Subject: Stone-carving robot cell, 60 a year

Hello,

We fit out masonry workshops and need a robot cell that mills stone columns: a six-axis arm with a milling spindle, working on a stone that stands on a rotary table. We expect to install 60 a year.

The usual piece is marble, 525 mm square, 870 mm high and about 340 kg. The table must also carry blocks of 5,000 kg, and its top may be no higher than 900 mm for our loading gear. The arm must carry 210 kg, centred 200 mm in front of a flange to ISO 9409-1-125-6-M10, and bring its wrist centre 2.4 m out from its upright axis. It must swing half a turn to either side, because a second work station stands right behind it. The spindle is to give 15 kW and 12,000 rpm, take size 40 tapers and hold our cutters with 12 mm shanks. Carved surfaces should be within 0.5 mm.

Cutting is wet and the slurry is abrasive. Keep it out of the joints and off the floor. The site has a concrete floor with a drain gully where the table will stand, 400 V three-phase, 230 V sockets, a water tap and compressed air. We supply the arm's controller and the spindle's inverter, in cabinets outside the cell. Everything that stands or lies on the floor must fit in 4.6 by 3.0 m, the arm's sweep aside, and the cell may weigh 4,000 kg without the stone. The arm is set in place by a forklift with tines 100 mm wide. The first three axes need mechanical stops that hold from full speed with the rated load, as ISO 10218-1 asks.

You are machine builders with a foundry to call on. At this volume press tools and moulds with slides are out, and the foundry sets at most twelve chills in a mould.

Regards

The designer's answer:

## What the load asks of the arm

The payload weighs 210 × 9.81 = 2,060 N. With links of 1,150 and 1,200 mm and 215 mm from wrist to flange, its centre lies 2.765 m from the shoulder: 5.7 kN m. The arm's own weight adds about 4.7 (estimate), so axis 2 must hold 10.4 kN m. The shoulder stands 350 mm in front of axis 1, which puts the wrist centre 2.70 m out.

To face the stone's top, the cutter works 1,665 mm above the floor and the flange 478 mm higher.

## Four choices that set the layout

| Choice | Taken | Rejected, and why |
|---|---|---|
| Arm's stand | 1,180 mm pedestal | On the floor, cables have 0.39 m in the arm's foot to twist in: 185° / 0.39 = 474°/m, against the 180°/m of robot cable |
| Shoulder's load | hydropneumatic balancer | The drive alone, rated 6.0 kN m, can't hold 10.4 |
| Spindle | across the flange | In line with it, the tip is 1,036 mm from axis 5; across, 614 |
| Wrist motors | behind the elbow | In the wrist, three of 9.5 kg add 28.5 × 9.81 × 1.2 = 335 N m to axis 3, over half its reserve |

The balancer's piston has an annulus of 1,385 mm². At 205 bar it pulls 28.4 kN on a lever of 190 mm, or 5.4 kN m with the arm laid forward. That leaves 5.0 for the drive.

## Torque, axis by axis

| Axis | Needs, kN m | Motor × ratio, no losses | Drive's rating |
|---|---|---|---|
| 1 | 12.1 peak: 4,490 kg m² (estimate) to 2.15 rad/s in 0.8 s | 70 × 255 = 17.9 peak | 13.5 peak |
| 2 | 5.0 | 26 × 265 = 6.9 | 6.0 |
| 3 | 4.3 | 26 × 250 = 6.5 | 4.9 |
| 4 | 0.86 and the hand's weight | 8 × 220 = 1.8 | 1.4 |
| 5 | 0.86 and the hand's weight | 8 × 240 = 1.9 | 1.0 |
| 6 | load may sit 388 mm off its axis | 8 × 154 = 1.2 | 0.8 |
| 7 | 2.7: a 5 t block 1.1 m square and the platter, to 65°/s in 0.5 s | 26 × 476 = 12.4 | 4.0 |

Cycloidal reducers are bought as units, because their own bearings also carry the links. The link arm is a closed box with 16 mm walls. At its narrowest, 192 by 181 mm, some 7 kN m give about 12 MPa, so stiffness governs it.

The three wrist drives run through the forearm as balanced tubes, then through spur gears; axes 5 and 6 go on through nested shafts and bevels. Diamond-coated shims under the wrist reducers' outputs raise friction, since nine screws alone could slip at peak torque.

## A table that stands in slurry

A preloaded slewing ring, 820 mm outside, carries the platter. Its drive hangs below, inside the body, which keeps the deck at 795 mm. An eccentric bush sets the pinion's backlash to 0.04 mm. The platter has no central opening, so slurry runs off its rim, outside the 1,050 mm drum that shields the ring, into a tray 200 mm high with two 60 mm drains to the gully. The arm wears a fabric suit, and the reducers' outputs and the wrist's pinion shafts have lip seals.

By its weight alone the usual piece slides at 1.3 kN, with a friction of 0.4, and a push at its top tips it at 340 × 9.81 × 0.2625 / 0.87 = 1.0 kN. So four steel jaws stand in the deck's slots, each on two M10 screws in the platter, and press an aluminium bar against two sides of the stone's foot. At 15 N m each jaw's M12 screw pushes with 6 kN. With a friction of 0.3 the piece then tips at (876 + 0.3 × 12,000 × 0.525) / 0.87 = 3.2 kN. At the cutter's tip, 93 mm from the chuck, that would be 3,200 × 93 / 170 = 1,750 MPa in the 12 mm shank, more than steel bears. Rows of blind holes let the jaws take pieces 250 to 740 mm wide; unused ones are kept full of grease. For larger blocks, which stand by their weight, the jaws come off.

## Stopping from full speed

Axis 1 carries ½ × 4,490 × 2.147² = 10.3 kJ. Rubber for that would be bulky, so steel tubes fold up. A tube of 63.5 × 2.4 mm takes 97 kN × 108 mm = 10.5 kJ (estimate). Axis 1 turns more than once round, so its lug pushes a drag stop that slides 60 mm to either side. Axes 2 and 3 have tubes on steel arcs under the reducers' case screws. They take 8.7 kJ of 7.9 needed, and 3.7 of 3.6 (estimates).

## Lines to motors and spindle

The cables hang on axis 1 between two grommets 1,050 mm apart: 185 / 1.05 = 176°/m. The cables of axes 3 to 6 then follow the hollow link arm, with free loops at axes 2 and 3.

The spindle's two cables and four hoses run outside in a 72 mm conduit, because reducer 4's 38 mm bore is full of shafts. A retractor on the forearm takes up 296 mm of slack. Its spring, of 5.3 mm wire and 24 coils, gives 0.58 N/mm and pulls with 40 to 210 N.

## Materials and processes at 60 a year

| Pieces | Material | Process, and what it asks |
|---|---|---|
| Pedestal, table body | S235 | cut plate, welded; seats milled afterwards |
| Base, column, link arm, wrist body, swing housing | ductile iron | sand-cast: draft, machining stock, feedable walls |
| Forearm, wrist covers | aluminium A356 | sand-cast, for low weight far out |
| Gear case | aluminium 6061-T6 | turned, bores milled |
| Highly loaded shafts | 42CrMo4; 16MnCr5 under needles and for the wrist's pinion shafts | turned, seats ground |
| Balancer barrel, eye, manifold | S355 | welded, then honed and bored |
| Crush tubes; stop lug and drag stop | S355; 42CrMo4 | tube or turned bar; milled |
| Spindle housing; its plates | aluminium 6061-T6 | sawn extrusion; plate and flat bar, milled |
| Conduit clamps | PA6-GF30 | moulded, 480 halves a year, no undercuts |
| Retractor shells; conduit rings | ASA; PA12 | printed, no tooling |
| Tray; deck | aluminium; plywood | cut and welded; routed |
| Stone's jaws; their bars | S235; aluminium 6061-T6 | cut plate, drilled and tapped; sawn flat bar |

The link arm is planned with all twelve chills: eight at the shoulder cover's rim, two at the clamp pad and two at the heel.

Motors, reducers, ground gears, bearings, spindle, slewing ring, table gearbox, chiller, pump and suit are bought.

## Building and servicing it

1. Anchor the pedestal. Join base, reducer 1 and column, and set them on it.
2. Add motor 1, reducer 2 with its motor, the link arm, and the forearm with reducer 3 and its motor.
3. Bolt on the gear case, the wrist as one unit, and the wrist motors.
4. Pin and charge the balancer, fit the resolver box and mount the spindle. Lay the cables with axis 1 in mid-range, so that they lie untwisted.
5. Bolt on the retractor's stand, tie on the suit, then fit retractor and conduit.
6. Set the table body in its tray, with drive, ring and platter. Master the axes with a gauge in reamed 8 mm holes.
7. Stand the stone on the deck, lay the bars against its foot, screw down the jaws and tighten their screws.

Gear rooms have filler and drain plugs. Crush tubes are replaced after a hit. The table's motor comes out through a door in its body.

## Against the brief

| Target | Verdict |
|---|---|
| 60 a year | met by process choice; not costed |
| 210 kg, 200 mm from the flange | holding torque met; axes 3 and 5 are tightest, at 4.3 of 4.9 and 0.86 of 1.0 kN m before the hand's weight, for which 0.14 is left: 66 kg even at the flange, more than the hand has (estimate) |
| Reach 2.4 m | met by the bare arm, 2.70 m; to be tested with the conduit fitted |
| Half a turn each way | met, ±185°; the outer conduit starts above axis 1 |
| ISO flange | met: six M10 on 125 mm, 80 mm bore, 10 mm pin hole |
| Spindle 15 kW, 12,000 rpm, taper 40, 12 mm shank | met by the bought unit and collet |
| 525 × 870 mm stone | clamping met by calculation, 3.2 kN at its top; top within reach; side access to be tested for each carving |
| 5,000 kg on the table | torque met; the slewing ring's rating to be checked for 49 kN off centre, then load to be tested |
| Table top 900 mm | met, 795 mm |
| Within 0.5 mm | to be tested, once the arm's play and flexing at the cutter are worked out |
| Slurry kept in | open: the cutter throws water at π × 0.012 × 200 = 7.5 m/s, which from 1,665 mm up can clear the tray's wall. It needs splash screens, which the model lacks; then to be tested |
| Site supplies | met: 400 V drives through the cabinets, 230 V chiller and pump, a hose to the tap, a bulkhead for air |
| Floor 4.6 × 3.0 m | met, about 4.1 × 2.7 m with hoses |
| 4,000 kg | about 3,600 by estimate; to be weighed |
| 100 mm tines | 102 mm beside the screw heads; the tube's tolerances can take most of the 2 mm, so it needs a wider tube or sunk heads before release; to be tested |
| Stops on axes 1 to 3 | missed on axes 1 and 3, whose tubes have too little in hand; axis 2 calculated, to be checked; tubes to be crushed on a press |
| No press tools or slides, twelve chills | tools and slides met by the processes above; chills met on the link arm, with twelve, and to be counted for the other castings |

The trade-offs:

- Stop tubes on axes 1 and 3 have only 1 to 3% in hand. S355 varies more than that in strength, so the need is missed, and they need thicker walls before release. The walls have to be worked out for the weakest tube, and the lug, the drag stop, the steel arcs, their screws and the castings behind them for the force of the strongest; axis 2's 10% must be checked too. The model doesn't have the thicker tubes.
- With spindle and conduit fitted, the arm uses only part of its joint ranges.
- The bars cover the lowest 50 mm of the stone on two sides. They hold a slim piece less well: at 250 mm square and the same height they add only 0.3 × 12,000 × 0.25 / 0.87 = 1.0 kN, so it needs lighter cuts.
- The table body is held in its tray by friction, not bolts. Under a 5 t block, a friction of 0.2 holds 5,000 × 9.81 × 0.2 × 0.54 = 5.3 kN m against the ramp's 2.7. The drive's peak of 9 could turn it, so the controller must limit that torque.

design.py (build123d, millimetres) builds the pieces and their assembly, and ends with product, the parts list, where each made piece names the folder of its shop programs. Its other words: bodies: what moves as one, the first standing still; joins: how the copies of a body hold; joints: a tree, each at 0 in the pose drawn; stops: copies that meet at the end of a range; loops: pins that close a linkage; couples: gears, screws, belts and cables; springs: their two ends; cables: drawn only; order: each copy with the way it comes from, and how far; show: about six seconds of the product at work; stands: false if it is held, hung or bolted down; mounted: what a wall, door or bench holds; slings: cloth or cord fast to two bodies; bends: pressed aside as the other moves; carries: the load of its use; yearly: how many are made in a year; spec: the ratings, loads, sizes and flows of such a product; drives: what moves each axis; tools: tool points with their payload. Part 1 of 7:

FILE: design.py
"""Stone-carving cell: a six-axis 210 kg arm in its suit on a pedestal, with a milling spindle and a rotary table."""

import math
from bisect import bisect
from contextlib import contextmanager
from functools import cache, partial
from itertools import accumulate
from typing import NamedTuple

from build123d import *


# ---------------------------------------------------------------- kinds of feature

NORMAL = {"+X": (1, 0, 0), "-X": (-1, 0, 0), "+Y": (0, 1, 0), "-Y": (0, -1, 0), "+Z": (0, 0, 1), "-Z": (0, 0, -1)}
PITCH = {3: 0.5, 4: 0.7, 5: 0.8, 6: 1, 8: 1.25, 10: 1.5, 12: 1.75, 16: 2, 20: 2.5, 24: 3}
CLEAR = {3: 3.4, 4: 4.5, 5: 5.5, 6: 6.6, 8: 9, 10: 11, 12: 13.5, 16: 17.5, 24: 26}
TAP_DRILL = {3: 2.5, 4: 3.3, 5: 4.2, 6: 5, 8: 6.8, 10: 8.5, 12: 10.2, 16: 14, 20: 17.5, 24: 21}
KEY = {15: (5, 5, 3), 17: (5, 5, 3), 20: (6, 6, 3.5), 24: (8, 7, 4), 32: (10, 8, 5), 54: (10, 8, 5), 55: (16, 10, 6)}  # DIN 6885: width, height, depth in the shaft
TIGHT, DRIVEN, SNUG, RUNNING = 0.04, 0.08, 0.01, 0.04  # press fit of ground or reamed faces, of turned faces; bearing journal; running clearance
LIGHT = 0.02  # press fit of a keyed gear on a thin or hollow shaft
PILOT = 0.1  # play of a large spigot in its milled seat
CHIP_ROOM = 3  # between a slotted keyway and the floor of its bore
LEAD_ANGLE, LEAD_ROUND = 20, 0.3  # lead-in for an O-ring, ISO 3601-2: its angle, and the radius of a mouth's edges
LEAD_SLOPE = math.tan(math.radians(LEAD_ANGLE))
BASE_UP = (Align.CENTER, Align.CENTER, Align.MIN)


def polar(r, angle):
    return r * math.cos(math.radians(angle)), r * math.sin(math.radians(angle))


def ring_of(d, count, start=0, centre=(0, 0)):
    return tuple((centre[0] + u, centre[1] + v) for u, v in (polar(d / 2, start + 360 * k / count) for k in range(count)))


def corners(u, v, centre=(0, 0)):
    return tuple((centre[0] + a * u, centre[1] + b * v) for a, b in ((1, 1), (-1, 1), (-1, -1), (1, -1)))


def clipped(u, v, less_u, less_v):
    """The eight points of a rectangle whose corners are cut off."""
    return tuple((s * a, t * b) for s, t in corners(1, 1) for a, b in ((u, v - less_v), (u - less_u, v))[::s * t])


def spot(way, at, point=(0, 0)):
    """The plane that looks along way, at that coordinate; point holds the two other coordinates in the order x, y, z."""
    origin = list(point)
    origin.insert("XYZ".index(way[1]), at)
    return Plane(origin, x_dir=(0, 1, 0) if way[1] == "X" else (1, 0, 0), z_dir=NORMAL[way])


def rod(plane, d, start, end, d_end=None):
    """A cylinder or cone along the plane's normal."""
    if d_end is None:
        return Solid.make_cylinder(d / 2, end - start, plane.offset(start))
    return Solid.make_cone(d / 2, d_end / 2, end - start, plane.offset(start))


def block(x, y, z):
    return Solid.make_box(x[1] - x[0], y[1] - y[0], z[1] - z[0], Plane((x[0], y[0], z[0])))


def rounded_wire(points, radius):
    wire = Wire.make_polygon(points)
    return wire.fillet_2d(radius, wire.vertices()) if radius else wire


def oblong(w, h, r):
    """A rectangle with round corners, or a slot with round ends, about the origin."""
    if r * 2 < min(w, h):
        return Face(rounded_wire(corners(w / 2, h / 2), r))
    a = abs(w - h) / 2
    edges = [Edge.make_line((-a, -r), (a, -r)), Edge.make_three_point_arc((a, -r), (a + r, 0), (a, r)), Edge.make_line((a, r), (-a, r)), Edge.make_three_point_arc((-a, r), (-a - r, 0), (-a, -r))]
    return Face(Wire(edges)).rotate(Axis.Z, 0 if w > h else 90)


def drafted(plane, w, h, r, height, draft=2):
    """A pad that narrows along the plane's normal."""
    less = height * math.tan(math.radians(draft))
    return Solid.make_loft([(plane * oblong(w, h, r)).outer_wire(), (plane.offset(height) * oblong(w - 2 * less, h - 2 * less, r - less)).outer_wire()], ruled=True)


class Holes(NamedTuple):
    """Drilled from the face at that coordinate. kind: "clear", "ream" or "tap" (d is the thread); head: a counterbore; sink: a countersink;
    fine: the pitch of a fine thread; passage: how deep the tap's drill goes on; turn: the whole pattern is turned so far about z."""
    way: str
    at: float
    points: tuple
    d: float
    depth: float
    kind: str = "clear"
    through: bool = True
    head: tuple = ()
    sink: float = 0
    fine: float = 0
    passage: float = 0
    turn: float = 0

    @property
    def pitch(self):
        return self.fine or PITCH[self.d]

    @property
    def core(self):
        if self.kind == "tap":
            return self.d - self.fine if self.fine else TAP_DRILL[self.d]
        return self.d - 0.3 if self.kind == "ream" else self.d

    @property
    def drilled(self):
        if self.through or self.kind == "clear":
            return self.depth
        return self.passage or self.depth + (3 * self.pitch if self.kind == "tap" else 0.5)

    @property
    def point(self):
        """The drill's point, where it is drawn: under a pin."""
        return 0.3 * self.core if self.kind == "ream" and not self.through else 0

    def places(self, lift=0):
        return [Rot(0, 0, self.turn) * spot(self.way, self.at, p).offset(lift).location for p in self.points]

    def solids(self):
        line = [(0, 0), (self.d / 2, 0)]
        if self.head:
            line = [(0, 0), (self.head[0] / 2, 0), (self.head[0] / 2, -self.head[1]), (self.d / 2, -self.head[1])]
        if self.sink:
            line = [(0, 0), (self.sink / 2, 0), (self.d / 2, (self.d - self.sink) / 2)]
        line.append((self.d / 2, -self.depth))
        if self.drilled > self.depth:
            line += [(self.core / 2, -self.depth), (self.core / 2, -self.drilled)]
        one = spun([*line, (0, -self.drilled - self.point)])
        return [place * one for place in self.places()]

    def threads(self):
        return [{"male": False, "d": self.d, "pitch": self.pitch, "from": xyz(a), "to": xyz(b)} for a, b in zip(self.places(), self.places(-self.depth))]


PLUG, ZERO_PIN, DOWEL = (10, 1, 8), 8, (10, 30)  # DIN 906 plug: thread, pitch, length; pin of the setting gauge; dowel: diameter, length


def plug_holes(way, at, points, wall, turn=0):
    """For filling and draining a gear room through that wall"""
    d, pitch, length = PLUG
    if wall < 2 * length:
        return Holes(way, at, points, d, wall, "tap", fine=pitch, turn=turn)
    return Holes(way, at, points, d, length + 4, "tap", False, fine=pitch, passage=wall, turn=turn)


def zero_hole(way, at, point, depth=8):
    """Each joint has one in each of its two links. The setting gauge's two pins enter them at one angle only, at which the resolver is mastered"""
    return Holes(way, at, (point,), ZERO_PIN, depth, "ream", False)


def dowel_holes(way, at, points, through=0):
    """For half a dowel's length, or through that thickness"""
    return Holes(way, at, points, DOWEL[0], through or DOWEL[1] / 2 + 1, "ream", bool(through))


class Seat(NamedTuple):
    """A milled round face or bore: its floor lies at that coordinate, under height of metal; core is what is open already, island what stays standing."""
    way: str
    at: float
    centre: tuple
    d: float
    height: float
    core: float = 0
    island: float = 0

    def solids(self):
        plane = spot(self.way, self.at, self.centre)
        if self.island:
            return [plane.location * spun(corners((self.d - self.island) / 4, self.height / 2, ((self.d + self.island) / 4, self.height / 2)))]
        return [rod(plane, self.d, 0, self.height)]


class LeadIn(NamedTuple):
    """For an O-ring: a cone of that length with rounded edges, where a bore of d opens in the face at that coordinate."""
    way: str
    at: float
    centre: tuple
    d: float
    length: float

    @property
    def mouth(self):
        return self.d + 2 * self.length * LEAD_SLOPE

    def solids(self):
        r, R = self.d / 2, self.mouth / 2
        cone = (R, 0), (r, -self.length)
        room = half_section([(0, 1), (R + 1, 1), (R + 1, 0), *cone, (r, -self.length - 1), (0, -self.length - 1)])
        room = room.fillet_2d(LEAD_ROUND, [room.vertices().sort_by_distance((u, 0, v))[0] for u, v in cone])
        return [spot(self.way, self.at, self.centre).location * Solid.revolve(room, 360, Axis.Z)]


class Pocket(NamedTuple):
    """A milled face or pocket of w by h, its corners rounded by r."""
    way: str
    at: float
    centre: tuple
    w: float
    h: float
    r: float
    height: float

    def solids(self):
        plane = spot(self.way, self.at, self.centre)
        return [Solid.extrude(plane * oblong(self.w, self.h, self.r), plane.z_dir * self.height)]


class Turned(NamedTuple):
    """A turned shape along z from start: outside and bore as (diameter, z where it ends), every free edge chamfered. lead: the length of an O-ring's lead-in at its start."""
    start: float
    outside: tuple
    bore: tuple = ()
    edge: float = 0.5
    lead: float = 0

    @property
    def end(self):
        return self.outside[-1][1]

    def line(self, inner=False):
        steps, sign = (self.bore or ((0, self.end),), -1) if inner else (self.outside, 1)
        points, z = [], self.start
        for k, (d, to) in enumerate(steps):
            falls = [sign * (d - steps[j][0]) / 2 if 0 <= j < len(steps) else math.inf for j in (k - 1, k + 1)]
            a, b = (min(self.edge, fall / 2) if fall > 0.2 and d else 0 for fall in falls)
            points += [(d / 2 - sign * a, z), (d / 2, z + a)] if a else [(d / 2, z)]
            points += [(d / 2, to - b), (d / 2 - sign * b, to)] if b else [(d / 2, to)]
            z = to
        if self.lead and not inner:
            r = steps[0][0] / 2
            points[:2] = (r - self.lead * LEAD_SLOPE, self.start), (r, self.start + self.lead)
        return points

    def face(self):
        inner = self.line(True)
        while len(inner) > 2 and inner[0][0] == inner[1][0] == inner[2][0] == 0:
            inner.pop(1)
        return half_section(self.line() + inner[::-1])


class Teeth(NamedTuple):
    """Involute teeth at 20 degrees between two heights, one tooth on +x."""
    module: float
    count: int
    start: float
    end: float
    backlash: float = 0.04
    fillet: float = 0  # width of the root's fillet, in modules

    @property
    def pitch(self):
        return self.module * self.count

    @property
    def tip(self):
        return self.module * (self.count + 2)

    def face(self, addendum=1.0, dedendum=1.25):
        pitch = self.pitch / 2
        base, tip, root = pitch * math.cos(math.radians(20)), pitch + addendum * self.module, pitch - dedendum * self.module
        unrolled = lambda r: math.tan(a := math.acos(min(base / r, 1))) - a
        half = lambda r: math.degrees((math.pi * self.module / 2 - self.backlash) / self.pitch + unrolled(pitch) - unrolled(r))
        low, step, edges = max(base, root), 360 / self.count, []
        radii = [low + (tip - low) * t for t in (0, 0.1, 0.3, 0.6, 1)]
        for k in range(self.count):
            up, down = ([Vector(polar(r, k * step + side * half(r))) for r in radii[::-side]] for side in (-1, 1))
            gap = [polar(low, k * step + half(low)), polar(low, (k + 1) * step - half(low))]
            if root < base:
                gap[1:1] = [polar(root, k * step + half(low)), polar(root, (k + 1) * step - half(low))]
            if self.fillet:
                wide = math.degrees(self.fillet * self.module / root)
                curves = [[polar(low - (low - root) * s, middle + side * (half(low) + wide * (1 - c))) for c, s in (polar(1, 22.5 * i) for i in range(5))] for middle, side in ((k * step, 1), ((k + 1) * step, -1))]
                edges += [Edge.make_spline([Vector(p) for p in curve]) for curve in curves]
                gap = [curve[-1] for curve in curves]
            edges += [Edge.make_spline(up), Edge.make_line(up[-1], down[0]), Edge.make_spline(down), *(Edge.make_line(a, b) for a, b in zip(gap, gap[1:]))]
        return Face(Wire(edges))

    def solids(self):
        gaps = Face(Wire.make_circle(self.tip / 2 + 1), [self.face(1.1).outer_wire()])
        return [Solid.extrude(Pos(0, 0, self.start) * gaps, (0, 0, self.end - self.start))]


class Keyway(NamedTuple):
    """Broached along +x of a bore of d; size: the shaft whose key it takes, if a smaller one."""
    d: float
    start: float
    end: float
    size: int = 0

    @property
    def width(self):
        return KEY[self.size or self.d][0]

    @property
    def reach(self):
        _, height, depth = KEY[self.size or self.d]
        return self.d / 2 + height - depth + 0.3

    def solids(self):
        return [block((0, self.reach), (-self.width / 2, self.width / 2), (self.start, self.end))]


class CentreHole(NamedTuple):
    """For the tailstock."""
    way: str
    at: float

    def solids(self):
        return [rod(spot(self.way, self.at), 0, -4, 0, 8 * math.tan(math.pi / 6))]


class HexSocket(NamedTuple):
    flats: float
    start: float
    end: float

    def solids(self):
        return [Solid.extrude(Pos(0, 0, self.start) * Face(Wire.make_polygon(ring_of(self.flats / math.cos(math.pi / 6), 6))), (0, 0, self.end - self.start))]


def key_seat(d, z, length, size=None):
    """The seat on +x of a shaft of d for a parallel key."""
    width, _, depth = KEY[size or d]
    return Pocket("+X", d / 2 - depth, (0, z), width, length, width / 2, depth + 0.1)


def fitted_key(d, z, length):
    """The key that comes in the shaft of a bought unit."""
    return key_seat(d, z, length)._replace(height=KEY[d][1]).solids()


def half_section(points):
    return Face(Wire.make_polygon([(r, 0, z) for r, z in points]))


def spun(points):
    return Solid.revolve(half_section(points), 360, Axis.Z)


def machine(*features):
    """Takes the features out of the piece that is being built."""
    for feature in features:
        add(feature.solids(), mode=Mode.SUBTRACT)


def xyz(place):
    return [round(v, 4) for v in place.position]


def heading(place, way=(0, 0, 1)):
    return [round(v, 7) for v in (place * Pos(way)).position - place.position]


# ---------------------------------------------------------------- lofted bodies of the castings


def section(x, y0, y1, z0, z1, n, mid, slope):
    """The outline across X at x: y0 to y1 wide at height mid, z0 to z1 high; n says how full it is, slope is the draft."""
    y, half, edges = (y0 + y1) / 2, (y1 - y0) / 2, []
    for high in (z1 - mid, z0 - mid):
        lean = min(slope * abs(high), 0.6 * half)
        turns = [k * math.pi / 400 for k in range(401)]
        rise = [abs(math.sin(t)) ** (2 / n) if 0 < k < 400 else 0 for k, t in enumerate(turns)]
        fine = [Vector(x, y + (half - lean * r) * math.copysign(abs(math.cos(t)) ** (2 / n), math.cos(t)), mid + high * r) for t, r in zip(turns, rise)]
        run = [0, *accumulate((b - a).length for a, b in zip(fine, fine[1:]))]
        spots = [(bisect(run, s := run[-1] * k / 12) - 1, s) for k in range(1, 12)]
        points = [fine[0], *(fine[i] + (fine[i + 1] - fine[i]) * ((s - run[i]) / (run[i + 1] - run[i])) for i, s in spots), fine[-1]]
        ways = [Vector(0, -lean, way * high).normalized() * (run[-1] / 12) for way in (1, -1)]
        edges.append(Edge.make_spline(points, ways, parameters=list(range(13)), scale=False))
    return Wire(edges)


def barrel(row, depth):
    """Rows that close an end as a barrel about Z."""
    x, y0, y1, z0, z1, n, mid = row
    y, rows = (y0 + y1) / 2, []
    for f in (0.12, 0.2, 0.3, 0.4, 0.5, 0.6, 0.7, 0.8, 0.87, 0.93, 0.97, 0.99, 1):
        g = 1 - (1 - f) ** 4 * 1.3
        rows.append((x + depth * (1 - math.sqrt(1 - f * f)), y + (y0 - y) * f, y + (y1 - y) * f, mid + (z0 - mid) * g, mid + (z1 - mid) * g, n, mid))
    return rows


def even(rows, count):
    """Rows at even steps, on curves that pass through the given ones and never overshoot them."""
    steps = [math.hypot(b[0] - a[0], max(abs(v - u) for u, v in zip(a[1:5], b[1:5]))) for a, b in zip(rows, rows[1:])]
    rates = [[(v - u) / h for u, v in zip(a, b)] for a, b, h in zip(rows, rows[1:], steps)]
    slopes = [rates[0], *([2 * p * q / (p + q) if p * q > 0 else 0 for p, q in zip(a, b)] for a, b in zip(rates, rates[1:])), rates[-1]]
    out = []
    for i in range(count):
        s, k = i * sum(steps) / (count - 1), 0
        while k < len(steps) - 1 and s > steps[k]:
            s, k = s - steps[k], k + 1
        t, h = s / steps[k], steps[k]
        out.append([(1 + 2 * t) * (1 - t) ** 2 * a + t * (1 - t) ** 2 * h * p + t * t * (3 - 2 * t) * b + t * t * (t - 1) * h * q for a, b, p, q in zip(rows[k], rows[k + 1], slopes[k], slopes[k + 1])])
    return out


def lofted(rows, mid, wall=0, start=0, end=0, at=Plane.XY, count=24, draft=2):
    """A smooth solid along X through rows (x, y0, y1, z0, z1, n), parted at z = mid. start, end: radii of barrel ends. With wall: the room inside."""
    rows = [(*r, mid) for r in rows]
    if wall:
        slope = lambda k, i: (rows[min(k + 1, len(rows) - 1)][i] - rows[max(k - 1, 0)][i]) / (rows[min(k + 1, len(rows) - 1)][0] - rows[max(k - 1, 0)][0])
        rows = [(r[0], *(r[i] + wall * math.hypot(1, slope(k, i)) * (1 if i % 2 else -1) for i in range(1, 5)), *r[5:]) for k, r in enumerate(rows)]
    if start:
        rows = barrel((rows[0][0] + wall, *rows[0][1:]), start - wall) + rows[1:]
    if end:
        rows = rows[:-1] + barrel((rows[-1][0] - wall, *rows[-1][1:]), wall - end)[::-1]
    rows = even(rows, count)
    near = [(rows[max(k - 1, 0)], rows[min(k + 1, count - 1)]) for k in range(count)]
    steep = [min(math.hypot(1, max(abs(b[1] - a[1]), abs(b[2] - a[2])) / (b[0] - a[0])), 4) for a, b in near]
    return Solid.make_loft([at * section(*r, math.tan(math.radians(draft)) * s) for r, s in zip(rows, steep)])


# ---------------------------------------------------------------- axes and pose

PEDESTAL_H = 1180
SHOULDER_X, SHOULDER_Z, LINK, WRIST_RISE, FOREARM, HAND, SPINDLE_X = 350, 675, 1150, 115, 1200, 215, 170
POSE = {"axis 1": 7, "axis 2": -77, "axis 3": 110, "axis 4": 42, "axis 5": -41, "axis 6": -34}
LIMITS = {"axis 1": (-185, 185), "axis 2": (-140, -5), "axis 3": (-120, 155), "axis 4": (-350, 350), "axis 5": (-125, 125), "axis 6": (-350, 350)}
TABLE_AT, TABLE_TURN, STONE_TURN = (2050, 60), -2, 1.5

TO_X, FROM_X, TO_Y, FROM_Y, FLIP = Rot(0, 90, 0), Rot(0, -90, 0), Rot(-90, 0, 0), Rot(90, 0, 0), Rot(180, 0, 0)
ON_FLOOR = Location()
ON_BASE = Pos(0, 0, PEDESTAL_H)
ON_COLUMN = ON_BASE * Rot(0, 0, POSE["axis 1"])
ON_LINK = ON_COLUMN * Pos(SHOULDER_X, 0, SHOULDER_Z) * Rot(0, POSE["axis 2"], 0)
ON_FOREARM = ON_LINK * Pos(LINK, 0, 0) * Rot(0, POSE["axis 3"], 0)
ON_AXIS_4 = ON_FOREARM * Pos(0, 0, WRIST_RISE)
ON_WRIST = ON_AXIS_4 * Pos(FOREARM, 0, 0) * Rot(POSE["axis 4"], 0, 0)
ON_SWING = ON_WRIST * Rot(0, POSE["axis 5"], 0)
ON_FLANGE = ON_SWING * Pos(HAND, 0, 0) * Rot(POSE["axis 6"], 0, 0)
ON_SPINDLE = ON_FLANGE * Pos(SPINDLE_X, 0, 0)


# ---------------------------------------------------------------- standard parts


@cache
def make_screw(standard, d, length):
    head, socket = {3: (5.5, 2.5), 4: (7, 3), 5: (8.5, 4), 6: (10, 5), 8: (13, 6), 10: (16, 8), 12: (18, 10), 16: (24, 14), 24: (36, 0)}[d]
    shank = [(0, -length), (d / 2 - 0.6, -length), (d / 2, 0.6 - length)]
    with BuildPart() as screw:
        if standard in ("ISO4762", "DIN7984"):
            high = d if standard == "ISO4762" else d / 2 + 1
            revolve(half_section([*shank, (d / 2, 0), (head / 2, 0), (head / 2, high - 0.1 * d), (head / 2 - 0.1 * d, high), (0, high)]), Axis.Z)
            machine(HexSocket(socket, 0.45 * high, high))
        elif standard == "ISO7380":
            revolve(half_section([*shank, (d / 2, 0), (0.875 * d, 0), (0.875 * d, 0.08 * d), (0.7 * d, 0.33 * d), (0.42 * d, 0.55 * d), (0, 0.55 * d)]), Axis.Z)
            machine(HexSocket(2 * d / 3, 0.2 * d, d))
        elif standard == "ISO10642":
            revolve(half_section([*shank, (d / 2, (d - SUNK_HEAD[d]) / 2), (SUNK_HEAD[d] / 2, 0), (0, 0)]), Axis.Z)
            machine(HexSocket(0.625 * d, -0.35 * d, 0))
        else:
            revolve(half_section([*shank, (d / 2, 0), (0, 0)]), Axis.Z)
            add(HexSocket(head, 0, 0.625 * d).solids())
    return screw.part


TAPPING = (3.9, 19, 7.4)  # screw for plastics: diameter, length, head


@cache
def make_tapping_screw():
    d, length, head = TAPPING
    with BuildPart() as screw:
        revolve(half_section([(0, -length), (0.4, -length), (d / 2, 3.1 - length), (d / 2, 0), (head / 2, 0), (head / 2, 1.9), (2.45, 3.2), (0, 3.2)]), Axis.Z)
    return screw.part


SUNK_HEAD = {8: 17.92, 12: 26.88}
BEARINGS = {"6002": (15, 32, 9), "6205": (25, 52, 15), "6206": (30, 62, 16), "6207": (35, 72, 17), "16014": (70, 110, 13), "NUP208": (40, 80, 18)}
NEEDLE_SEAT = 21
NEEDLE = (15.03, NEEDLE_SEAT + TIGHT, 12)  # HK 1512: the cup is oversize until pressed in; the circle inside its needles is then F8


@cache
def make_turned(shape, *features):
    with BuildPart() as piece:
        revolve(shape.face(), Axis.Z)
        machine(*features)
    return piece.part


def make_sleeve(bore, outside, length, start=0):
    return make_turned(Turned(start, ((outside, start + length),), ((bore, start + length),), min(0.5, (outside - bore) / 8)))


@cache
def make_bearing_ring(size, inner):
    """The outer ring carries balls and seals."""
    bore, outside, width = BEARINGS[size]
    outside += 2 * SNUG  # the grip of its K7 seat, drawn on the ring
    race, rim = (bore / 2 + (outside - bore) * f for f in (0.16, 0.36))
    balls = lambda play: [(race + play, 0.3 * width + play), (race - 0.08 * width + play, 0.35 * width + play), (race - 0.08 * width + play, 0.65 * width - play), (race + play, 0.7 * width - play)]
    if inner:
        line = [(bore / 2, 0.5), (bore / 2 + 0.5, 0), (race, 0), *balls(0), (race, width), (bore / 2 + 0.5, width), (bore / 2, width - 0.5)]
    else:
        line = [(race + 0.05, 0.6), (rim, 0.6), (rim, 0), (outside / 2 - 0.5, 0), (outside / 2, 0.5), (outside / 2, width - 0.5), (outside / 2 - 0.5, width), (rim, width), (rim, width - 0.6), (race + 0.05, width - 0.6), *balls(0.05)[::-1]]
    with BuildPart() as ring:
        revolve(half_section(line), Axis.Z)
    return ring.part


@cache
def make_lip_seal(bore, outside, width, squeeze=0):
    a, b = bore / 2, outside / 2
    with BuildPart() as seal:
        revolve(half_section([(a + 0.5, 0), (b, 0), (b, width), (b - 1.5, width), (b - 1.5, 1.5), (a + 2, 1.5), (a + 2, 0.85 * width), (a + 0.5, 0.85 * width), (a - squeeze, 0.7 * width)]), Axis.Z)
    return seal.part


@cache
def make_key(size, length):
    """Lies on its seat's floor, the plane x = 0, along z."""
    width, height, _ = KEY[size]
    with BuildPart() as key:
        extrude(spot("+X", 0) * oblong(width, length, width / 2), height)
    return key.part


@cache
def make_fitting(d, thread, flats, height, top, bore=0):
    """A plug, gland or hose fitting: thread to -z, a hexagon, and a round top of that height."""
    with BuildPart() as fitting:
        revolve(half_section([(bore / 2, -thread), (d / 2, -thread), (d / 2, 0), (0.45 * flats, 0), (0.45 * flats, height + top - 1), (0.45 * flats - 1, height + top), (bore / 2, height + top)]), Axis.Z)
        add(HexSocket(flats, 0, height).solids())
        if bore:
            add(rod(Plane.XY, bore, -thread, height + top), mode=Mode.SUBTRACT)
    return fitting.part


def make_grease_plug():
    return make_turned(Turned(-PLUG[2], ((PLUG[0], 0),)), HexSocket(5, -4, 0))


GREASE_NIPPLE_D = 8  # thread, major diameter
GREASE_NIPPLE_DEEP = 5.5  # length of the thread
GREASE_NIPPLE_AF = 9  # hexagon, across flats
GREASE_NIPPLE_BODY = 3  # height of the hexagon
GREASE_NIPPLE_ANGLE = 0  # the head's lean from the thread's axis
GREASE_NIPPLE_Z = 3  # height at which the head's axis leaves the thread's
GREASE_NIPPLE_OUT = 0  # along the head's axis to its foot
GREASE_NIPPLE_HEAD = 6.5  # diameter of the head's bead, which the coupler grips


def make_grease_nipple_nipple():
    lean = math.radians(GREASE_NIPPLE_ANGLE)
    along = (math.sin(lean), 0, math.cos(lean))
    with BuildPart() as nipple:
        Cylinder(GREASE_NIPPLE_D / 2, GREASE_NIPPLE_DEEP, align=(Align.CENTER, Align.CENTER, Align.MAX))
        chamfer(nipple.edges().group_by(Axis.Z)[0], 0.6)
        with BuildSketch():
            RegularPolygon(GREASE_NIPPLE_AF / 2, 6, major_radius=False, rotation=30)  # a flat faces +x
        extrude(amount=GREASE_NIPPLE_BODY)
        with BuildSketch(Plane(origin=(0, 0, GREASE_NIPPLE_Z), x_dir=(along[2], 0, -along[0]), z_dir=(0, -1, 0))):  # half the head
            f = GREASE_NIPPLE_OUT
            Polygon((0, 0), (3, 0), (3, f), (2.45, f + 1.4), (2.45, f + 2.8), (GREASE_NIPPLE_HEAD / 2, f + 3.8), (GREASE_NIPPLE_HEAD / 2, f + 4.9), (1.6, f + 7.5), (0, f + 7.5), align=None)
        revolve(axis=Axis((0, 0, GREASE_NIPPLE_Z), along))
        with Locations(Plane(origin=(0, 0, GREASE_NIPPLE_Z), x_dir=(along[2], 0, -along[0]), z_dir=along).offset(GREASE_NIPPLE_OUT + 7.5)):
            Cylinder(1, 1, mode=Mode.SUBTRACT)
            with Locations((0, 0, -0.9)):
                Sphere(0.9)  # the ball that closes it
        with Locations((0, 0, -GREASE_NIPPLE_DEEP)):
            Cylinder(1.25, GREASE_NIPPLE_DEEP + GREASE_NIPPLE_Z, align=(Align.CENTER, Align.CENTER, Align.MIN), mode=Mode.SUBTRACT)
    return nipple.part


def make_dowel(d, length):
    return make_turned(Turned(0, ((d, length),), edge=d / 10))


@cache
def make_diamond_pin(d, length):
    """A locating pin whose upper half keeps only two lands: it clocks a piece and gives way along X, toward the spigot or dowel"""
    waist, tip = 0.35 * d, 0.11 * d
    with BuildPart() as pin:
        add(make_dowel(d, length))
        with BuildSketch(Plane.XY.offset(length / 2)):
            Circle(d)
            Polygon((waist, 0), (tip, d / 2), (-tip, d / 2), (-waist, 0), (-tip, -d / 2), (tip, -d / 2), mode=Mode.SUBTRACT)
        extrude(amount=length / 2, mode=Mode.SUBTRACT)
        with BuildSketch(Plane.XY.offset(length / 2)):
            Circle(d)
            Circle((d - PILOT) / 2, mode=Mode.SUBTRACT)
        extrude(amount=length / 2, mode=Mode.SUBTRACT)
    return pin.part


@cache
def make_nut(d, flats, height):
    with BuildPart() as nut:
        add(HexSocket(flats, 0, height).solids())
        add(rod(Plane.XY, d, 0, height), mode=Mode.SUBTRACT)
    return nut.part


def male(d, length, fine=0):
    return [{"male": True, "d": d, "pitch": fine or PITCH[d], "from": [0, 0, 0], "to": [0, 0, -length]}]


# ---------------------------------------------------------------- servo motors; flange on z = 0, shaft to -z


class Motor(NamedTuple):
    name: str
    square: float
    plate: float
    spigot: float
    circle: float  # IEC 60072 flange
    bolt: int
    length: float
    shaft: float
    shaft_length: float
    kg: float

    @property
    def bolts(self):
        return ring_of(self.circle, 4, 45)

    @property
    def room(self):
        return 0.82 * self.square

    @property
    def end_thread(self):
        """DIN 332 centre hole."""
        return Holes("-Z", -self.shaft_length, ((0, 0),), self.bolt, 2.4 * self.bolt, "tap", False)

    def socket(self, power):
        """Mouth of the power or resolver plug, which looks along +x."""
        return self.square / 2 + 22, (0.17 if power else -0.17) * self.square, 0.72 * self.length


# Wound for 1.1 and 0.85 N m/A, so that the back voltage at top speed, 360 V, stays under the 396 V that the drives give.
BIG_MOTOR = Motor("AC servo motor 8.2 kW 400 V 24 A, 26 N m, 70 N m peak, 5400 rpm, with 24 V brake and resolver", 190, 16, 180, 215, 12, 290, 32, 58, 26)
SMALL_MOTOR = Motor("AC servo motor 3.8 kW 400 V 9.5 A, 8 N m, 22 N m peak, 7000 rpm, with 24 V brake and resolver", 120, 12, 110, 130, 8, 230, 24, 40, 9.5)
MOTOR_SPIGOT = 3.5
MOTOR_PARTS = {"bearing": (0.03, 0.09), "stator": (0.12, 0.6), "brake": (0.62, 0.74), "rear bearing": (0.76, 0.82), "resolver": (0.86, 0.95)}  # shares of the length


@cache
def make_motor_case(m):
    at = {name: [f * m.length for f in span] for name, span in MOTOR_PARTS.items()}
    seat, shield = 2 * m.shaft, 0.84 * m.length
    with BuildPart() as case:
        extrude(oblong(m.square, m.square, 0.08 * m.square), m.plate)
        with BuildSketch(Plane.XY.offset(m.plate)):
            Rectangle(0.94 * m.square, 0.94 * m.square)
            Rectangle(m.circle - 1.9 * m.bolt, m.circle - 1.9 * m.bolt, rotation=45, mode=Mode.INTERSECT)
        extrude(amount=shield - m.plate)
        revolve(Turned(shield, ((0.72 * m.square, m.length),), edge=4).face(), Axis.Z)
        add(rod(Plane.XY, m.spigot - PILOT, -MOTOR_SPIGOT, 0))
        for power in (True, False):
            x, y, z = m.socket(power)
            add(rod(spot("+X", 0, (y, z)), 28 if power else 22, 0.45 * m.square, x))
        rooms = ((m.shaft + 2, at["bearing"][0]), (seat, at["bearing"][1]), (m.room, at["rear bearing"][0]), (seat, at["resolver"][1] + 3), (0, m.length))
        revolve(half_section([(0, -MOTOR_SPIGOT), *Turned(-MOTOR_SPIGOT, rooms[:-1], edge=0).line(), (0, rooms[-2][1])]), Axis.Z, mode=Mode.SUBTRACT)
        machine(Holes("+Z", m.plate, m.bolts, CLEAR[m.bolt], m.plate))
    return case.part


@cache
def make_motor_rotor(m):
    start, end = (f * m.length for f in MOTOR_PARTS["stator"])
    with BuildPart() as rotor:
        revolve(Turned(-m.shaft_length, ((m.shaft, start + 12), (0.55 * m.room - 1.5, end - 12), (m.shaft, 0.95 * m.length))).face(), Axis.Z)
        add(fitted_key(m.shaft, -0.55 * m.shaft_length, 0.7 * m.shaft_length))
        machine(m.end_thread)
    return rotor.part


@cache
def make_motor_part(m, part):
    """Stator with its winding heads, brake, resolver or bearing."""
    start, end = (f * m.length for f in MOTOR_PARTS[part])
    if part == "stator":
        return make_turned(Turned(start, ((0.9 * m.room, start + 12), (m.room, end - 12), (0.9 * m.room, end)), ((0.62 * m.room, start + 12), (0.55 * m.room, end - 12), (0.62 * m.room, end)), 2))
    return make_sleeve(m.shaft + (0.05 if part == "bearing" else 1), m.room if part == "brake" else 2 * m.shaft, end - start, start)


# ---------------------------------------------------------------- cycloidal reducers; output face on z = 0, input at +z


class Reducer(NamedTuple):
    name: str
    length: float
    body: float
    flange: float
    flange_z: tuple
    circle: float
    bolts: int
    bolt: int
    carrier: float
    out_circle: float
    out_bolts: int  # 0: nine screws through the carrier's posts, and no lid
    out_bolt: int
    sun: float
    cranks: float
    hollow: float
    pins: int
    kg: float

    def z(self, share):
        return round(share * self.length, 1)

    @property
    def gap(self):
        return round(0.036 * self.carrier)

    @property
    def pin(self):
        return round(0.03 * self.carrier)

    @property
    def case_holes(self):
        return ring_of(self.circle, self.bolts, 180 / self.bolts)

    @property
    def out_holes(self):
        if self.out_bolts:
            return ring_of(self.out_circle, self.out_bolts)
        return tuple(polar(self.out_circle / 2, post + side) for post in (60, 180, 300) for side in (-17, 0, 17))

    @property
    def out_threads(self):
        return Holes("-Z", 0, self.out_holes, self.out_bolt, 25, "tap", False)

    def dowel(self, centre=(0, 0)):
        """Between the first two screws of the output face."""
        return ring_of(self.out_circle, 1, 180 / self.out_bolts, centre)

    def drain(self, centre=(0, 0)):
        """A closed reducer's, between two screws of the output face and clear of the posts: at the bottom with the link arm laid forward."""
        return ring_of(self.out_circle, 1, 120 - 180 / self.out_bolts, centre)

    @property
    def closed(self):
        """It has a seal on its input, and oil of its own."""
        return bool(self.out_bolts) and not self.hollow

    @property
    def ports(self):
        """In the output face: a closed reducer's drain and its filler at the oil's level, behind the link's cover, or the drain in the floor of the upright one."""
        wall = self.z(LEVEL["disc"])
        if self.closed:
            return plug_holes("-Z", 0, (*self.drain(), polar(32, 270)), wall)
        return Holes("-Z", 0, (polar(95, 150),), DRAIN_NIPPLE[0], 14, "tap", False, fine=1.5, passage=wall)


REDUCER_1 = Reducer("hollow cycloidal reducer 76.5:1, 5400 N m", 130, 420, 490, (40, 70), 456, 18, 12, 360, 300, 15, 16, 130, 240, 80, 58, 125)
REDUCER_2 = Reducer("cycloidal reducer 265:1, 6500 N m", 135, 315, 380, (40, 70), 350, 18, 12, 270, 220, 15, 16, 50, 156, 0, 52, 80)
REDUCER_3 = Reducer("cycloidal reducer 250:1, 4900 N m", 115, 270, 325, (35, 60), 298, 18, 12, 230, 180, 12, 16, 50, 134, 0, 52, 50)
REDUCER_4 = Reducer("hollow cycloidal reducer 88:1, 1400 N m", 85, 190, 250, (35, 60), 230, 12, 10, 164, 126, 0, 10, 54, 106, 38, 40, 17)
REDUCER_5 = Reducer("cycloidal reducer 64:1, 1000 N m", 70, 172, 200, (45, 58), 186, 12, 8, 148, 108, 0, 8, 20, 78, 0, 40, 12)
REDUCER_6 = Reducer("cycloidal reducer 41:1, 800 N m", 70, 160, 190, (45, 58), 175, 12, 8, 136, 98, 0, 8, 20, 72, 0, 40, 9.5)
REDUCERS = dict(enumerate((REDUCER_1, REDUCER_2, REDUCER_3, REDUCER_4, REDUCER_5, REDUCER_6), 1))
ECCENTRIC, INPUT_SEAL = 1.5, (50, 65, 8)
DRAIN_NIPPLE = (16, 12, 19, 8, 28, 11)  # thread, its length, flats, hexagon, ferrule, bore
CABLE_TUBE_THREADS = Holes("-Z", 0, ring_of(98, 6), 6, 11, "tap", False)  # in reducer 1: the tube's flange closes the oil room's floor
LEVEL = {"case": 0.08, "seal": 0.09, "bearing": 0.18, "disc": 0.31, "second disc": 0.47, "plate": 0.64, "second bearing": 0.66, "race": 0.7, "race end": 0.76, "back": 0.8, "wheel": 0.82, "lid": 0.95}  # shares of the length


def posts(r, play=0):
    """The carrier's three posts, or with play the discs' windows for them."""
    outer = r.carrier / 2 - r.pin - 8
    inner = min(r.out_circle / 2 - 0.75 * r.out_bolt, outer - 2 * r.out_bolt)
    wires = [Wire.make_polygon([*(polar(outer, a + s) for s in (-24, -8, 8, 24)), polar(inner, a + 24), polar(inner, a - 24)]) for a in (60, 180, 300)]
    return [Face(wire.offset_2d(play) if play else wire) for wire in wires]


@cache
def make_reducer_case(r):
    """With its ring of pins."""
    bore = r.carrier + 2 * r.gap
    room = [(bore, r.z(LEVEL["disc"])), (r.carrier, r.z(LEVEL["plate"])), *([(bore, r.z(LEVEL["lid"])), (r.sun + 3, r.length)] if r.out_bolts else [(bore, r.length)])]
    outside = [(r.body - PILOT, r.flange_z[0]), (r.flange, r.flange_z[1]), (r.body - PILOT, r.length)]
    if r.closed:
        _, seat, width = INPUT_SEAL
        room.append((seat, r.length + width))
        outside.append((seat + 9, r.length + width))
    with BuildPart() as case:
        revolve(Turned(r.z(LEVEL["case"]), tuple(outside), tuple(room), 1).face(), Axis.Z)
        add([rod(spot("+Z", 0, p), r.pin, r.z(LEVEL["disc"]) + 1.5, r.z(LEVEL["plate"]) - 1.5) for p in ring_of(r.carrier, r.pins)])
        machine(Holes("+Z", r.flange_z[1], r.case_holes, CLEAR[r.bolt], r.flange_z[1] - r.flange_z[0]))
        if r is REDUCER_1:
            machine(Holes("+Z", r.length, ring_of(r.out_circle, 8), 80, r.length - r.z(LEVEL["lid"])))  # the column's oil passes the lid
    return case.part

@cache
def make_reducer_carrier(r):
    seat, low, high = r.carrier - 2 * r.gap, r.z(LEVEL["disc"]) - 0.5, r.z(LEVEL["plate"]) + 0.5
    with BuildPart() as carrier:
        revolve(Turned(0, ((r.carrier - PILOT, r.z(LEVEL["bearing"]) - 0.2), (seat, low)), ((r.hollow, low),), 1).face(), Axis.Z)
        for post in posts(r):
            extrude(Pos(0, 0, low) * post, high - low, dir=(0, 0, 1))
        revolve(Turned(high, ((seat, r.z(LEVEL["back"])),), ((r.sun + 1, r.z(LEVEL["race"]) - 0.05), (r.sun + 8.1, r.z(LEVEL["race end"]) + 0.05), (r.sun + 1, r.z(LEVEL["back"]))), 0.3).face(), Axis.Z)
        machine(Holes("+Z", r.z(LEVEL["back"]), ring_of(r.cranks, 3), 0.12 * r.carrier, r.z(LEVEL["back"]) - high))
        if r.out_bolts:
            machine(r.out_threads, dowel_holes("-Z", 0, r.dowel()), r.ports)
        else:
            machine(Holes("-Z", 0, r.out_holes, CLEAR[r.out_bolt], r.z(LEVEL["back"])))
        if r is REDUCER_1:
            machine(CABLE_TUBE_THREADS)
    return carrier.part


@cache
def make_reducer_disc(r):
    """About its own centre; its lobes aren't drawn."""
    with BuildPart() as disc:
        with BuildSketch():
            Circle((r.carrier - r.pin) / 2 - ECCENTRIC - 0.3)
            Circle(max(r.hollow, r.sun / 2) / 2 + 4, mode=Mode.SUBTRACT)
            with Locations(*ring_of(r.cranks, 3)):
                Circle(0.08 * r.carrier, mode=Mode.SUBTRACT)
            add(posts(r, 3), mode=Mode.SUBTRACT)
            if r.out_bolts:
                with Locations(*r.ports.points):
                    Circle(0.75 * r.ports.d, mode=Mode.SUBTRACT)  # lets the oil through to the ports
        extrude(amount=r.z(0.15))
    return disc.part


@cache
def make_reducer_crank(r):
    """Two eccentrics with their needle cages, a journal and the spur wheel."""
    with BuildPart() as crank:
        add(rod(Plane.XY, 0.12 * r.carrier, r.z(LEVEL["disc"]), r.z(LEVEL["wheel"])))
        for level, side in (("disc", 1), ("second disc", -1)):
            add(rod(spot("+Z", r.z(LEVEL[level]), (side * ECCENTRIC, 0)), 0.16 * r.carrier, 0, r.z(0.15)))
        add(rod(Plane.XY, r.cranks - r.sun - 1, r.z(LEVEL["wheel"]), r.z(0.93)))
    return crank.part


def make_reducer_bearing(r):
    return make_sleeve(r.carrier - 2 * r.gap + 0.1, r.carrier + 2 * r.gap, r.z(0.12))


def make_reducer_seal(r):
    return make_lip_seal(r.carrier, r.carrier + 2 * r.gap, r.z(0.08))


SLEEVE_1_END = 143
SLEEVE_1_HOLES = Holes("+Z", SLEEVE_1_END, ring_of(108, 6), 8, 16, "tap", False)
INPUTS = {  # shape; the shaft whose keyway it has, or its own key (shaft, place, length)
    1: (Turned(86, ((130, SLEEVE_1_END),), ((84, SLEEVE_1_END),)), None),
    2: (Turned(89, ((50, 158),), ((0, 104), (32 + RUNNING, 158))), Keyway(32, 104, 158)),
    3: (Turned(76, ((50, 140),), ((0, 85), (32 + RUNNING, 140))), Keyway(32, 85, 140)),
    4: (Turned(56, ((54, 86), (60, 90), (54, 106)), ((38, 106),)), (54, 98, 14)),
    5: (Turned(46, ((20, 69), (26, 72), (20, 88))), (20, 80, 14)),
    6: (Turned(46, ((20, 73), (31, 90), (25 + SNUG, 154), (17 + 2 * SNUG, 178))), (17, 166, 20)),
}


@cache
def make_reducer_input(axis):
    """With the bearing that locates it in the carrier."""
    (shape, keyed), r = INPUTS[axis], REDUCERS[axis]
    with BuildPart() as gear:
        revolve(shape.face(), Axis.Z)
        add(make_sleeve(r.sun - 2, r.sun + 8, r.z(LEVEL["race end"]) - r.z(LEVEL["race"]), r.z(LEVEL["race"])))
        if keyed is None:
            machine(SLEEVE_1_HOLES)
        elif isinstance(keyed, Keyway):
            machine(keyed)
        else:
            add(fitted_key(*keyed))
    return gear.part


# ---------------------------------------------------------------- end stops of axes 1 to 3

# Past its software limit an axis meets a steel crush tube, which folds up to stop it from full speed with the rated load. On axes 1 and 3 the walls are still too thin to do so surely. A tube that has been hit is renewed.
OVERRUN = {"axis 2": 9, "axis 3": 8}  # from the software limit to the middle of the tube's stroke, where the lug lies square on it
MID_STROKE = {axis: (LIMITS[axis][0] - over, LIMITS[axis][1] + over) for axis, over in OVERRUN.items()}
COLUMN_CRUSH_TUBE = Turned(0, ((63.5, 133), (61.7, 145)), ((58.68, 145),), 0.3)  # its thinned end starts the first fold
SHOULDER_CRUSH_TUBE, ELBOW_CRUSH_TUBE = Turned(0, ((32, 80),), ((0, 4), (24, 80))), Turned(0, ((25, 72),), ((0, 3), (19.8, 72)))
STOP_SCREW, TOE_SCREW, TOE_T, STOP_CORNER, CRUSH_SCREW = 85, 60, 12, 7, (6, 12)


def crush_floor_hole(tube):
    return Holes("-Z", 0, ((0, 0),), CLEAR[CRUSH_SCREW[0]], tube.bore[0][1])


def make_crush_tube(tube):
    """With a floor, by which it is screwed to its stop."""
    return make_turned(tube, crush_floor_hole(tube))


class Stop(NamedTuple):
    """An arc under so many of a reducer's case screws, its middle at that angle on the flange. seat: the metal under the heads. Each end carries a crush tube at tube_at (radius, height),
    whose floor lies back behind the line at reach to that side. For the last screw an end stands forward, to tip behind that line: beside the tube, as far out as step, or else under it, as a low toe."""
    reducer: Reducer
    bolts: int
    middle: float
    reach: float
    radius: float
    thickness: float
    seat: float
    tube: Turned
    tube_at: tuple
    back: float
    tip: float
    step: float = 0

    def screws(self, turn=0):
        return tuple(polar(self.reducer.circle / 2, turn + (k - self.bolts // 2) * 360 / self.reducer.bolts) for k in range(self.bolts))

    @property
    def other_screws(self):
        return [p for p in self.reducer.case_holes if all(math.dist(p, q) > 1 for q in self.screws(self.middle))]

    @property
    def holes(self):
        return Holes("+Z", self.thickness, self.screws() if self.step else self.screws()[1:-1], CLEAR[self.reducer.bolt], self.thickness, head=(20, self.thickness - self.seat))

    @property
    def tube_holes(self):
        return tuple(Holes(way, -side * self.back, (self.tube_at,), *CRUSH_SCREW, "tap", False, turn=side * self.reach) for way, side in (("+Y", 1), ("-Y", -1)))


SHOULDER_STOP = Stop(REDUCER_2, 9, 110, 90, 200, 50.8, 35, SHOULDER_CRUSH_TUBE, (176, 36), 56, 10)
ELBOW_STOP = Stop(REDUCER_3, 3, -30, 29, 199, 31.75, 30, ELBOW_CRUSH_TUBE, (180, 17), 50, 10, 161)
TOE_STEPS = tuple(Pocket("+Z", TOE_T, (SHOULDER_STOP.back - 30, side * SHOULDER_STOP.tube_at[0]), 60, 76, STOP_CORNER, SHOULDER_STOP.thickness - TOE_T) for side in (1, -1))
TOE_HOLES = Holes("+Z", TOE_T, SHOULDER_STOP.screws()[::SHOULDER_STOP.bolts - 1], CLEAR[REDUCER_2.bolt], TOE_T, sink=SUNK_HEAD[REDUCER_2.bolt])


def stop_outline(stop):
    inner, behind = stop.reducer.body / 2 + 1, lambda r, back: (math.sqrt(r ** 2 - back ** 2), -back)
    end = [behind(inner, stop.tip), (stop.step, -stop.tip), (stop.step, -stop.back), behind(stop.radius, stop.back)] if stop.step else [behind(inner, stop.tip), behind(stop.radius, stop.tip)]
    ends = [[Vector(u, side * v).rotate(Axis.Z, side * stop.reach) for u, v in end] for side in (1, -1)]
    with BuildSketch() as outline:
        with BuildLine():
            for points in ends:
                Polyline(points)
            for k, r in ((0, inner), (-1, stop.radius)):
                ThreePointArc(ends[0][k], (r, 0), ends[1][k])
        make_face()
        if stop.step:
            fillet([outline.vertices().sort_by_distance(points[2])[0] for points in ends], STOP_CORNER)
    return outline.face()


@cache
def make_stop(stop, *features):
    with BuildPart() as arc:
        extrude(stop_outline(stop), stop.thickness, dir=(0, 0, 1))
        machine(stop.holes, *stop.tube_holes, *features)
    return arc.part


# Axis 1's lug rides on a greased rod across the column's front, between two crush tubes; its back lies on a shelf, which keeps it from turning. Its finger hangs down to the drag stop.
LUG_AT, LUG_LENGTH, LUG_ROD_D, LUG_BORE, LUG_RADIUS, LUG_SOLE, LUG_CHAMFER = (290, 350), 100, 50.8, 51, 38, 43, 18  # x and z of the rod; the lug's other sizes are taken from the rod's axis
SHELF_X, LUG_PLAY, LUG_RECESS, LUG_END_PLAY = 248, 0.2, 3, 1
LUG_BACK = SHELF_X + LUG_PLAY - LUG_AT[0]
FINGER = (22, 32, 30.5)  # thick, wide, long
FINGER_SIDES = tuple(Pocket("-X", LUG_BACK + FINGER[0] + STOP_CORNER, (-LUG_SOLE - 22, (LUG_LENGTH + side * (FINGER[1] + 44)) / 2), 44, 44, STOP_CORNER, FINGER[0] + STOP_CORNER) for side in (-1, 1))
LUG_SEATS = (Seat("+Z", 0, (0, 0), LUG_BORE, LUG_LENGTH), *(Seat(way, at, (0, 0), COLUMN_CRUSH_TUBE.outside[0][0] + LUG_PLAY, LUG_RECESS, LUG_BORE) for way, at in (("+Z", LUG_LENGTH - LUG_RECESS), ("-Z", LUG_RECESS))))
EAR_FACE, EAR_T = LUG_LENGTH / 2 - LUG_RECESS + COLUMN_CRUSH_TUBE.end + LUG_END_PLAY / 2, 36
ROD_SHIM = (25, 36, 0.5)  # DIN 988: bore, outside, thickness; stacked to the gap that the rod leaves between the ears, so that its bolts don't bend them
LUG_ROD = Turned(-EAR_FACE, ((LUG_ROD_D, EAR_FACE - ROD_SHIM[2]),), edge=1)
LUG_ROD_HOLES = tuple(Holes(way, at, ((0, 0),), 24, 35, "tap", False) for way, at in (("+Z", LUG_ROD.end), ("-Z", LUG_ROD.start)))


def stop_lug_outline():
    r, c, front, tip = LUG_RADIUS, LUG_CHAMFER, LUG_BACK + FINGER[0], -LUG_SOLE - FINGER[2]
    with BuildSketch() as outline:
        Polygon((LUG_BACK, tip), (front, tip), (front, -LUG_SOLE), (r - c, -LUG_SOLE), (r, c - LUG_SOLE), (r, r - c), (r - c, r), (c - r, r), (LUG_BACK, LUG_BACK + 2 * r - c), align=None)
        fillet(outline.vertices().sort_by_distance((front, -LUG_SOLE))[0], STOP_CORNER)
    return outline.face()


def finger_section():
    return spot("-Y", -LUG_SOLE - FINGER[2], (LUG_BACK + FINGER[0] / 2, LUG_LENGTH / 2)) * oblong(*FINGER[:2], STOP_CORNER)


@cache
def make_stop_lug():
    """Along z, with the finger toward -y; its edges are rounded as far as they meet the drag stop."""
    section = finger_section()
    with BuildPart() as lug:
        extrude(stop_lug_outline(), LUG_LENGTH, dir=(0, 0, 1))
        machine(*LUG_SEATS, *FINGER_SIDES)
        extrude(Face(section.outer_wire().offset_2d(STOP_CORNER), [section.outer_wire()]), FINGER[2] - STOP_CORNER, dir=(0, 1, 0), mode=Mode.SUBTRACT)
    return lug.part


def make_lug_rod():
    return make_turned(LUG_ROD, *LUG_ROD_HOLES)


def make_rod_shim():
    bore, outside, thickness = ROD_SHIM
    return make_turned(Turned(0, ((outside, thickness),), ((bore, thickness),), 0))


BUFFER, BUFFER_STUD, BUFFER_STROKE = (25, 25), (6, 10), 7  # of the drag stop, for a touch at setting-up speed: diameters and lengths
BUFFER_ROOM = (30, BUFFER[1] - BUFFER_STROKE)


def buffer_hole(way, at, point):
    """The thread for a buffer's stud, under a recess with room for it to bulge."""
    return Holes(way, at, (point,), BUFFER_STUD[0], BUFFER_STUD[1] + 2 + BUFFER_ROOM[1], "tap", False, BUFFER_ROOM)


@cache
def make_stop_buffer():
    with BuildPart() as buffer:
        revolve(Turned(-BUFFER_STUD[1], ((BUFFER_STUD[0], 0), BUFFER)).face(), Axis.Z)
    return buffer.part


# Axis 1 makes more than one turn: the column's lug takes the drag stop by its nose and pushes it along a greased pocket in the base's tower, to either end.
DRAG_STOP, DRAG_NOSE, DRAG_STEP = (40, 60, 38.1), (49, 26), 15  # its body; the nose's length and width, and its height over the sole
DRAG_X, DRAG_FLOOR, DRAG_SILL, DRAG_TOP, DRAG_TRAVEL, DRAG_PLAY = -317, 261, 275, 300, 60, 0.5
DRAG_RELIEF = Pocket("-Z", DRAG_STEP, (DRAG_STOP[0] / 2 + 30, 0), 60, 80, STOP_CORNER, DRAG_STEP)
DRAG_BUFFER_HOLES = tuple(buffer_hole(way, side * DRAG_STOP[1] / 2, (0, DRAG_STOP[2] / 2)) for way, side in (("+Y", 1), ("-Y", -1)))
DRAG_COVER, DRAG_COVER_T, DRAG_COVER_HOLES = (72, 212), 2.66, corners(26, 97)
DRAG_COVER_NOTCH = (15, 110)  # for the finger, which moves outward as its tube folds


def drag_stop_outline():
    (w, h, _), (length, width) = DRAG_STOP, DRAG_NOSE
    with BuildSketch() as outline:
        RectangleRounded(w, h, STOP_CORNER + DRAG_PLAY)
        Rectangle(w / 2 + length, width, align=(Align.MIN, Align.CENTER))
        fillet([v for v in outline.vertices() if abs(v.X - w / 2) + abs(abs(v.Y) - width / 2) < 0.01], STOP_CORNER)
        fillet(outline.vertices().group_by(Axis.X)[-1], 1)
    return outline.face()


def make_drag_stop():
    return make_plate(drag_stop_outline, DRAG_STOP[2], DRAG_RELIEF, *DRAG_BUFFER_HOLES)


def drag_cover_outline():
    notch = Pos(DRAG_COVER[0] / 2, 0) * oblong(2 * DRAG_COVER_NOTCH[0], DRAG_COVER_NOTCH[1], 8)
    return pierced((oblong(*DRAG_COVER, 14) - notch).face(), (CLEAR[6], DRAG_COVER_HOLES))


def make_drag_stop_cover():
    return make_plate(drag_cover_outline, DRAG_COVER_T)


# ---------------------------------------------------------------- base

STOCK = 4  # machining stock on the castings
BASE_FOOT, BASE_CORNER, BASE_FOOT_T, BASE_TOP, BASE_WALL = 830, 200, 30, 205, 14
BASE_CONE = (660, 410)
BASE_BOLTS = corners(170, 375) + corners(375, 170)
BASE_DOWEL, BASE_DOWELS = (20, 50), ((0, -385), (0, 385))
TOWER_X, TOWER, TOWER_H = -338, (140, 230), 305
TOWER_FACE = -398
SLOT_X, SLOT_Y, SLOT_Z, SLOT_TUBE, SLOT_LENGTH, SLOT_BOLT = 140, 301, 145, (127, 127, 7.94), 140, 28  # a tine 100 wide passes the screws' heads
PIERS, PIER_TOP = corners(SLOT_X, SLOT_Y - 60), 206
PLATE_Z, PLATE, PLATE_T = 165, (190, 220), 4.76
PLATE_HOLES, EARTH_AT = corners(82, 97), (50, -63)
BASE_BOLTING = (Holes("+Z", 150, ring_of(544, 8)[:4] + ring_of(544, 8)[5:], 9, 82),)  # clamping holes
BASE_CUTS = (
    Seat("-Z", 0, (0, 0), 980, STOCK + 3, 620),
    Seat("-Z", BASE_TOP - 37, (0, 0), 330, STOCK + 1, 130),
    Holes("-Z", 0, BASE_BOLTS, 25, BASE_FOOT_T),
    Holes("-Z", 0, BASE_DOWELS, BASE_DOWEL[0], BASE_FOOT_T, "ream"),
    Seat("+Z", BASE_TOP + 5, (0, 0), 430, STOCK + 3, 130),
    Seat("+Z", BASE_TOP, (0, 0), REDUCER_1.carrier, 5, 130),
    Holes("+Z", BASE_TOP, REDUCER_1.out_holes, CLEAR[16], 37),
    dowel_holes("+Z", BASE_TOP, REDUCER_1.dowel()),
    Holes("+Z", BASE_TOP, REDUCER_1.ports.points, 25, 37),  # for the drain hose
    zero_hole("+Z", TOWER_H, (-375, 80)),
    # For the drag stop: its cover's seat, its pocket in two levels, the gap whose ends stop its nose, and a drain
    Pocket("+Z", DRAG_TOP, (DRAG_X + 8, 0), DRAG_COVER[0] + 24, TOWER[1] + 10, 10, TOWER_H - DRAG_TOP + 1),
    *(Pocket("+Z", floor, (DRAG_X + more / 2, 0), DRAG_STOP[0] + DRAG_PLAY + more, DRAG_STOP[1] + 2 * DRAG_TRAVEL, STOP_CORNER, top - floor) for floor, top, more in ((DRAG_SILL, DRAG_TOP, STOP_CORNER), (DRAG_FLOOR, DRAG_SILL, 0))),
    Pocket("+Z", DRAG_SILL, (DRAG_X + 35, 0), 36, DRAG_NOSE[1] + 2 * DRAG_TRAVEL, STOP_CORNER, DRAG_TOP - DRAG_SILL),
    Holes("+X", TOWER_X + TOWER[0] / 2, ((0, DRAG_FLOOR + 4.5),), 8, 32),
    Holes("+Z", DRAG_TOP, tuple((DRAG_X + u, v) for u, v in DRAG_COVER_HOLES), 6, 11, "tap", False),
    *(Seat("+Z", BASE_FOOT_T, p, 56, STOCK + 1) for p in BASE_BOLTS),
    Pocket("-X", TOWER_FACE, (0, PLATE_Z), 250, 240, 10, 14),
    Pocket("-X", TOWER_FACE + 30, (0, PLATE_Z), 146, 170, 15, 30),
    Holes("-X", TOWER_FACE, tuple((y, PLATE_Z + z) for y, z in PLATE_HOLES), 6, 10, "tap", False),
    *(Pocket(way, side * SLOT_Y, (x, SLOT_Z), 90, 140, 10, 14) for way, side in (("+Y", 1), ("-Y", -1)) for x in (-SLOT_X, SLOT_X)),
    *(Holes(way, side * SLOT_Y, corners(SLOT_X, SLOT_BOLT, (0, SLOT_Z)), 16, 26, "tap", False) for way, side in (("+Y", 1), ("-Y", -1))),
)


@cache
def base_casting():
    """A cone on an eight-sided foot, with the connector tower behind and four piers for the fork slots; open below."""
    a, b = BASE_FOOT / 2, BASE_FOOT / 2 - BASE_CORNER
    foot = lambda less, z: Pos(0, 0, z) * rounded_wire([(s * u, t * v) for s, t, way in ((1, 1, 1), (-1, 1, -1), (-1, -1, 1), (1, -1, -1)) for u, v in ((a - less, b - less / 2), (b - less / 2, a - less))[::way]], 40)
    low, high, top = BASE_CONE[0] / 2, BASE_CONE[1] / 2, BASE_TOP + 5 + STOCK
    with BuildPart() as casting:
        add(Solid.make_loft([foot(0, -STOCK), foot(1.5, BASE_FOOT_T - 4)], ruled=True))
        revolve(half_section([(0, 20), (low + 14, 20), (low + 6, 28), (low - 8, 38), (high + 14, 185), (high + 2, 200), (high, top), (0, top)]), Axis.Z)
        add([rod(spot("+Z", 20, p), 62, 0, BASE_FOOT_T + STOCK - 20, 54) for p in BASE_BOLTS])
        add(drafted(spot("+Z", 20, (TOWER_X, 0)), *TOWER, 24, TOWER_H - 20, 1.2))
        add(drafted(spot("+Z", 20, (TOWER_X + 80, 0)), 140, 180, 24, 150))
        add([drafted(spot("+Z", 20, p), 60, 140, 14, PIER_TOP - 20, 1.2) for p in PIERS])
        add(base_room(), mode=Mode.SUBTRACT)
    return casting.part


def base_room():
    low, high, ceiling = BASE_CONE[0] / 2 - 1.3 * BASE_WALL, BASE_CONE[1] / 2, BASE_TOP - 37 - STOCK
    cone = spun([(0, -STOCK), (low + 4, -STOCK), (low + 2, 18), (low - 6, 32), (high + 14, ceiling - 6), (high + 2, ceiling), (70, ceiling), (68, BASE_TOP + 20), (0, BASE_TOP + 20)])
    tower = drafted(spot("+Z", -STOCK, (TOWER_X + 8, 0)), TOWER[0] - 44, TOWER[1] - 28, 14, DRAG_FLOOR - BASE_WALL + STOCK, 1.2)
    return cone.fuse(tower, drafted(spot("+Z", -STOCK, (TOWER_X + 80, 0)), 150, 152, 14, 158))


@cache
def make_base():
    with BuildPart() as base:
        add(base_casting())
        machine(*BASE_BOLTING, *BASE_CUTS)
    return base.part


SLOT_HOLES = (Holes("-Y", -SLOT_TUBE[0] / 2, ((0, -SLOT_BOLT), (0, SLOT_BOLT)), CLEAR[16], SLOT_TUBE[2]), Holes("+Y", SLOT_TUBE[0] / 2, ((0, -SLOT_BOLT), (0, SLOT_BOLT)), 25, SLOT_TUBE[2]))


@cache
def make_box_tube(w, h, wall, length, *features):
    """Along x, w across y."""
    with BuildPart() as tube:
        extrude(spot("+X", -length / 2) * Face(oblong(w, h, 1.5 * wall).outer_wire(), [oblong(w - 2 * wall, h - 2 * wall, 0.5 * wall).outer_wire()]), length, dir=(1, 0, 0))
        machine(*features)
    return tube.part


def make_fork_slot():
    return make_box_tube(*SLOT_TUBE, SLOT_LENGTH, *SLOT_HOLES)


@cache
def make_plate(outline, thickness, *features):
    """A flat piece on z = 0, cut to the face that the function outline gives."""
    with BuildPart() as plate:
        extrude(outline(), thickness, dir=(0, 0, 1))
        machine(*features)
    return plate.part
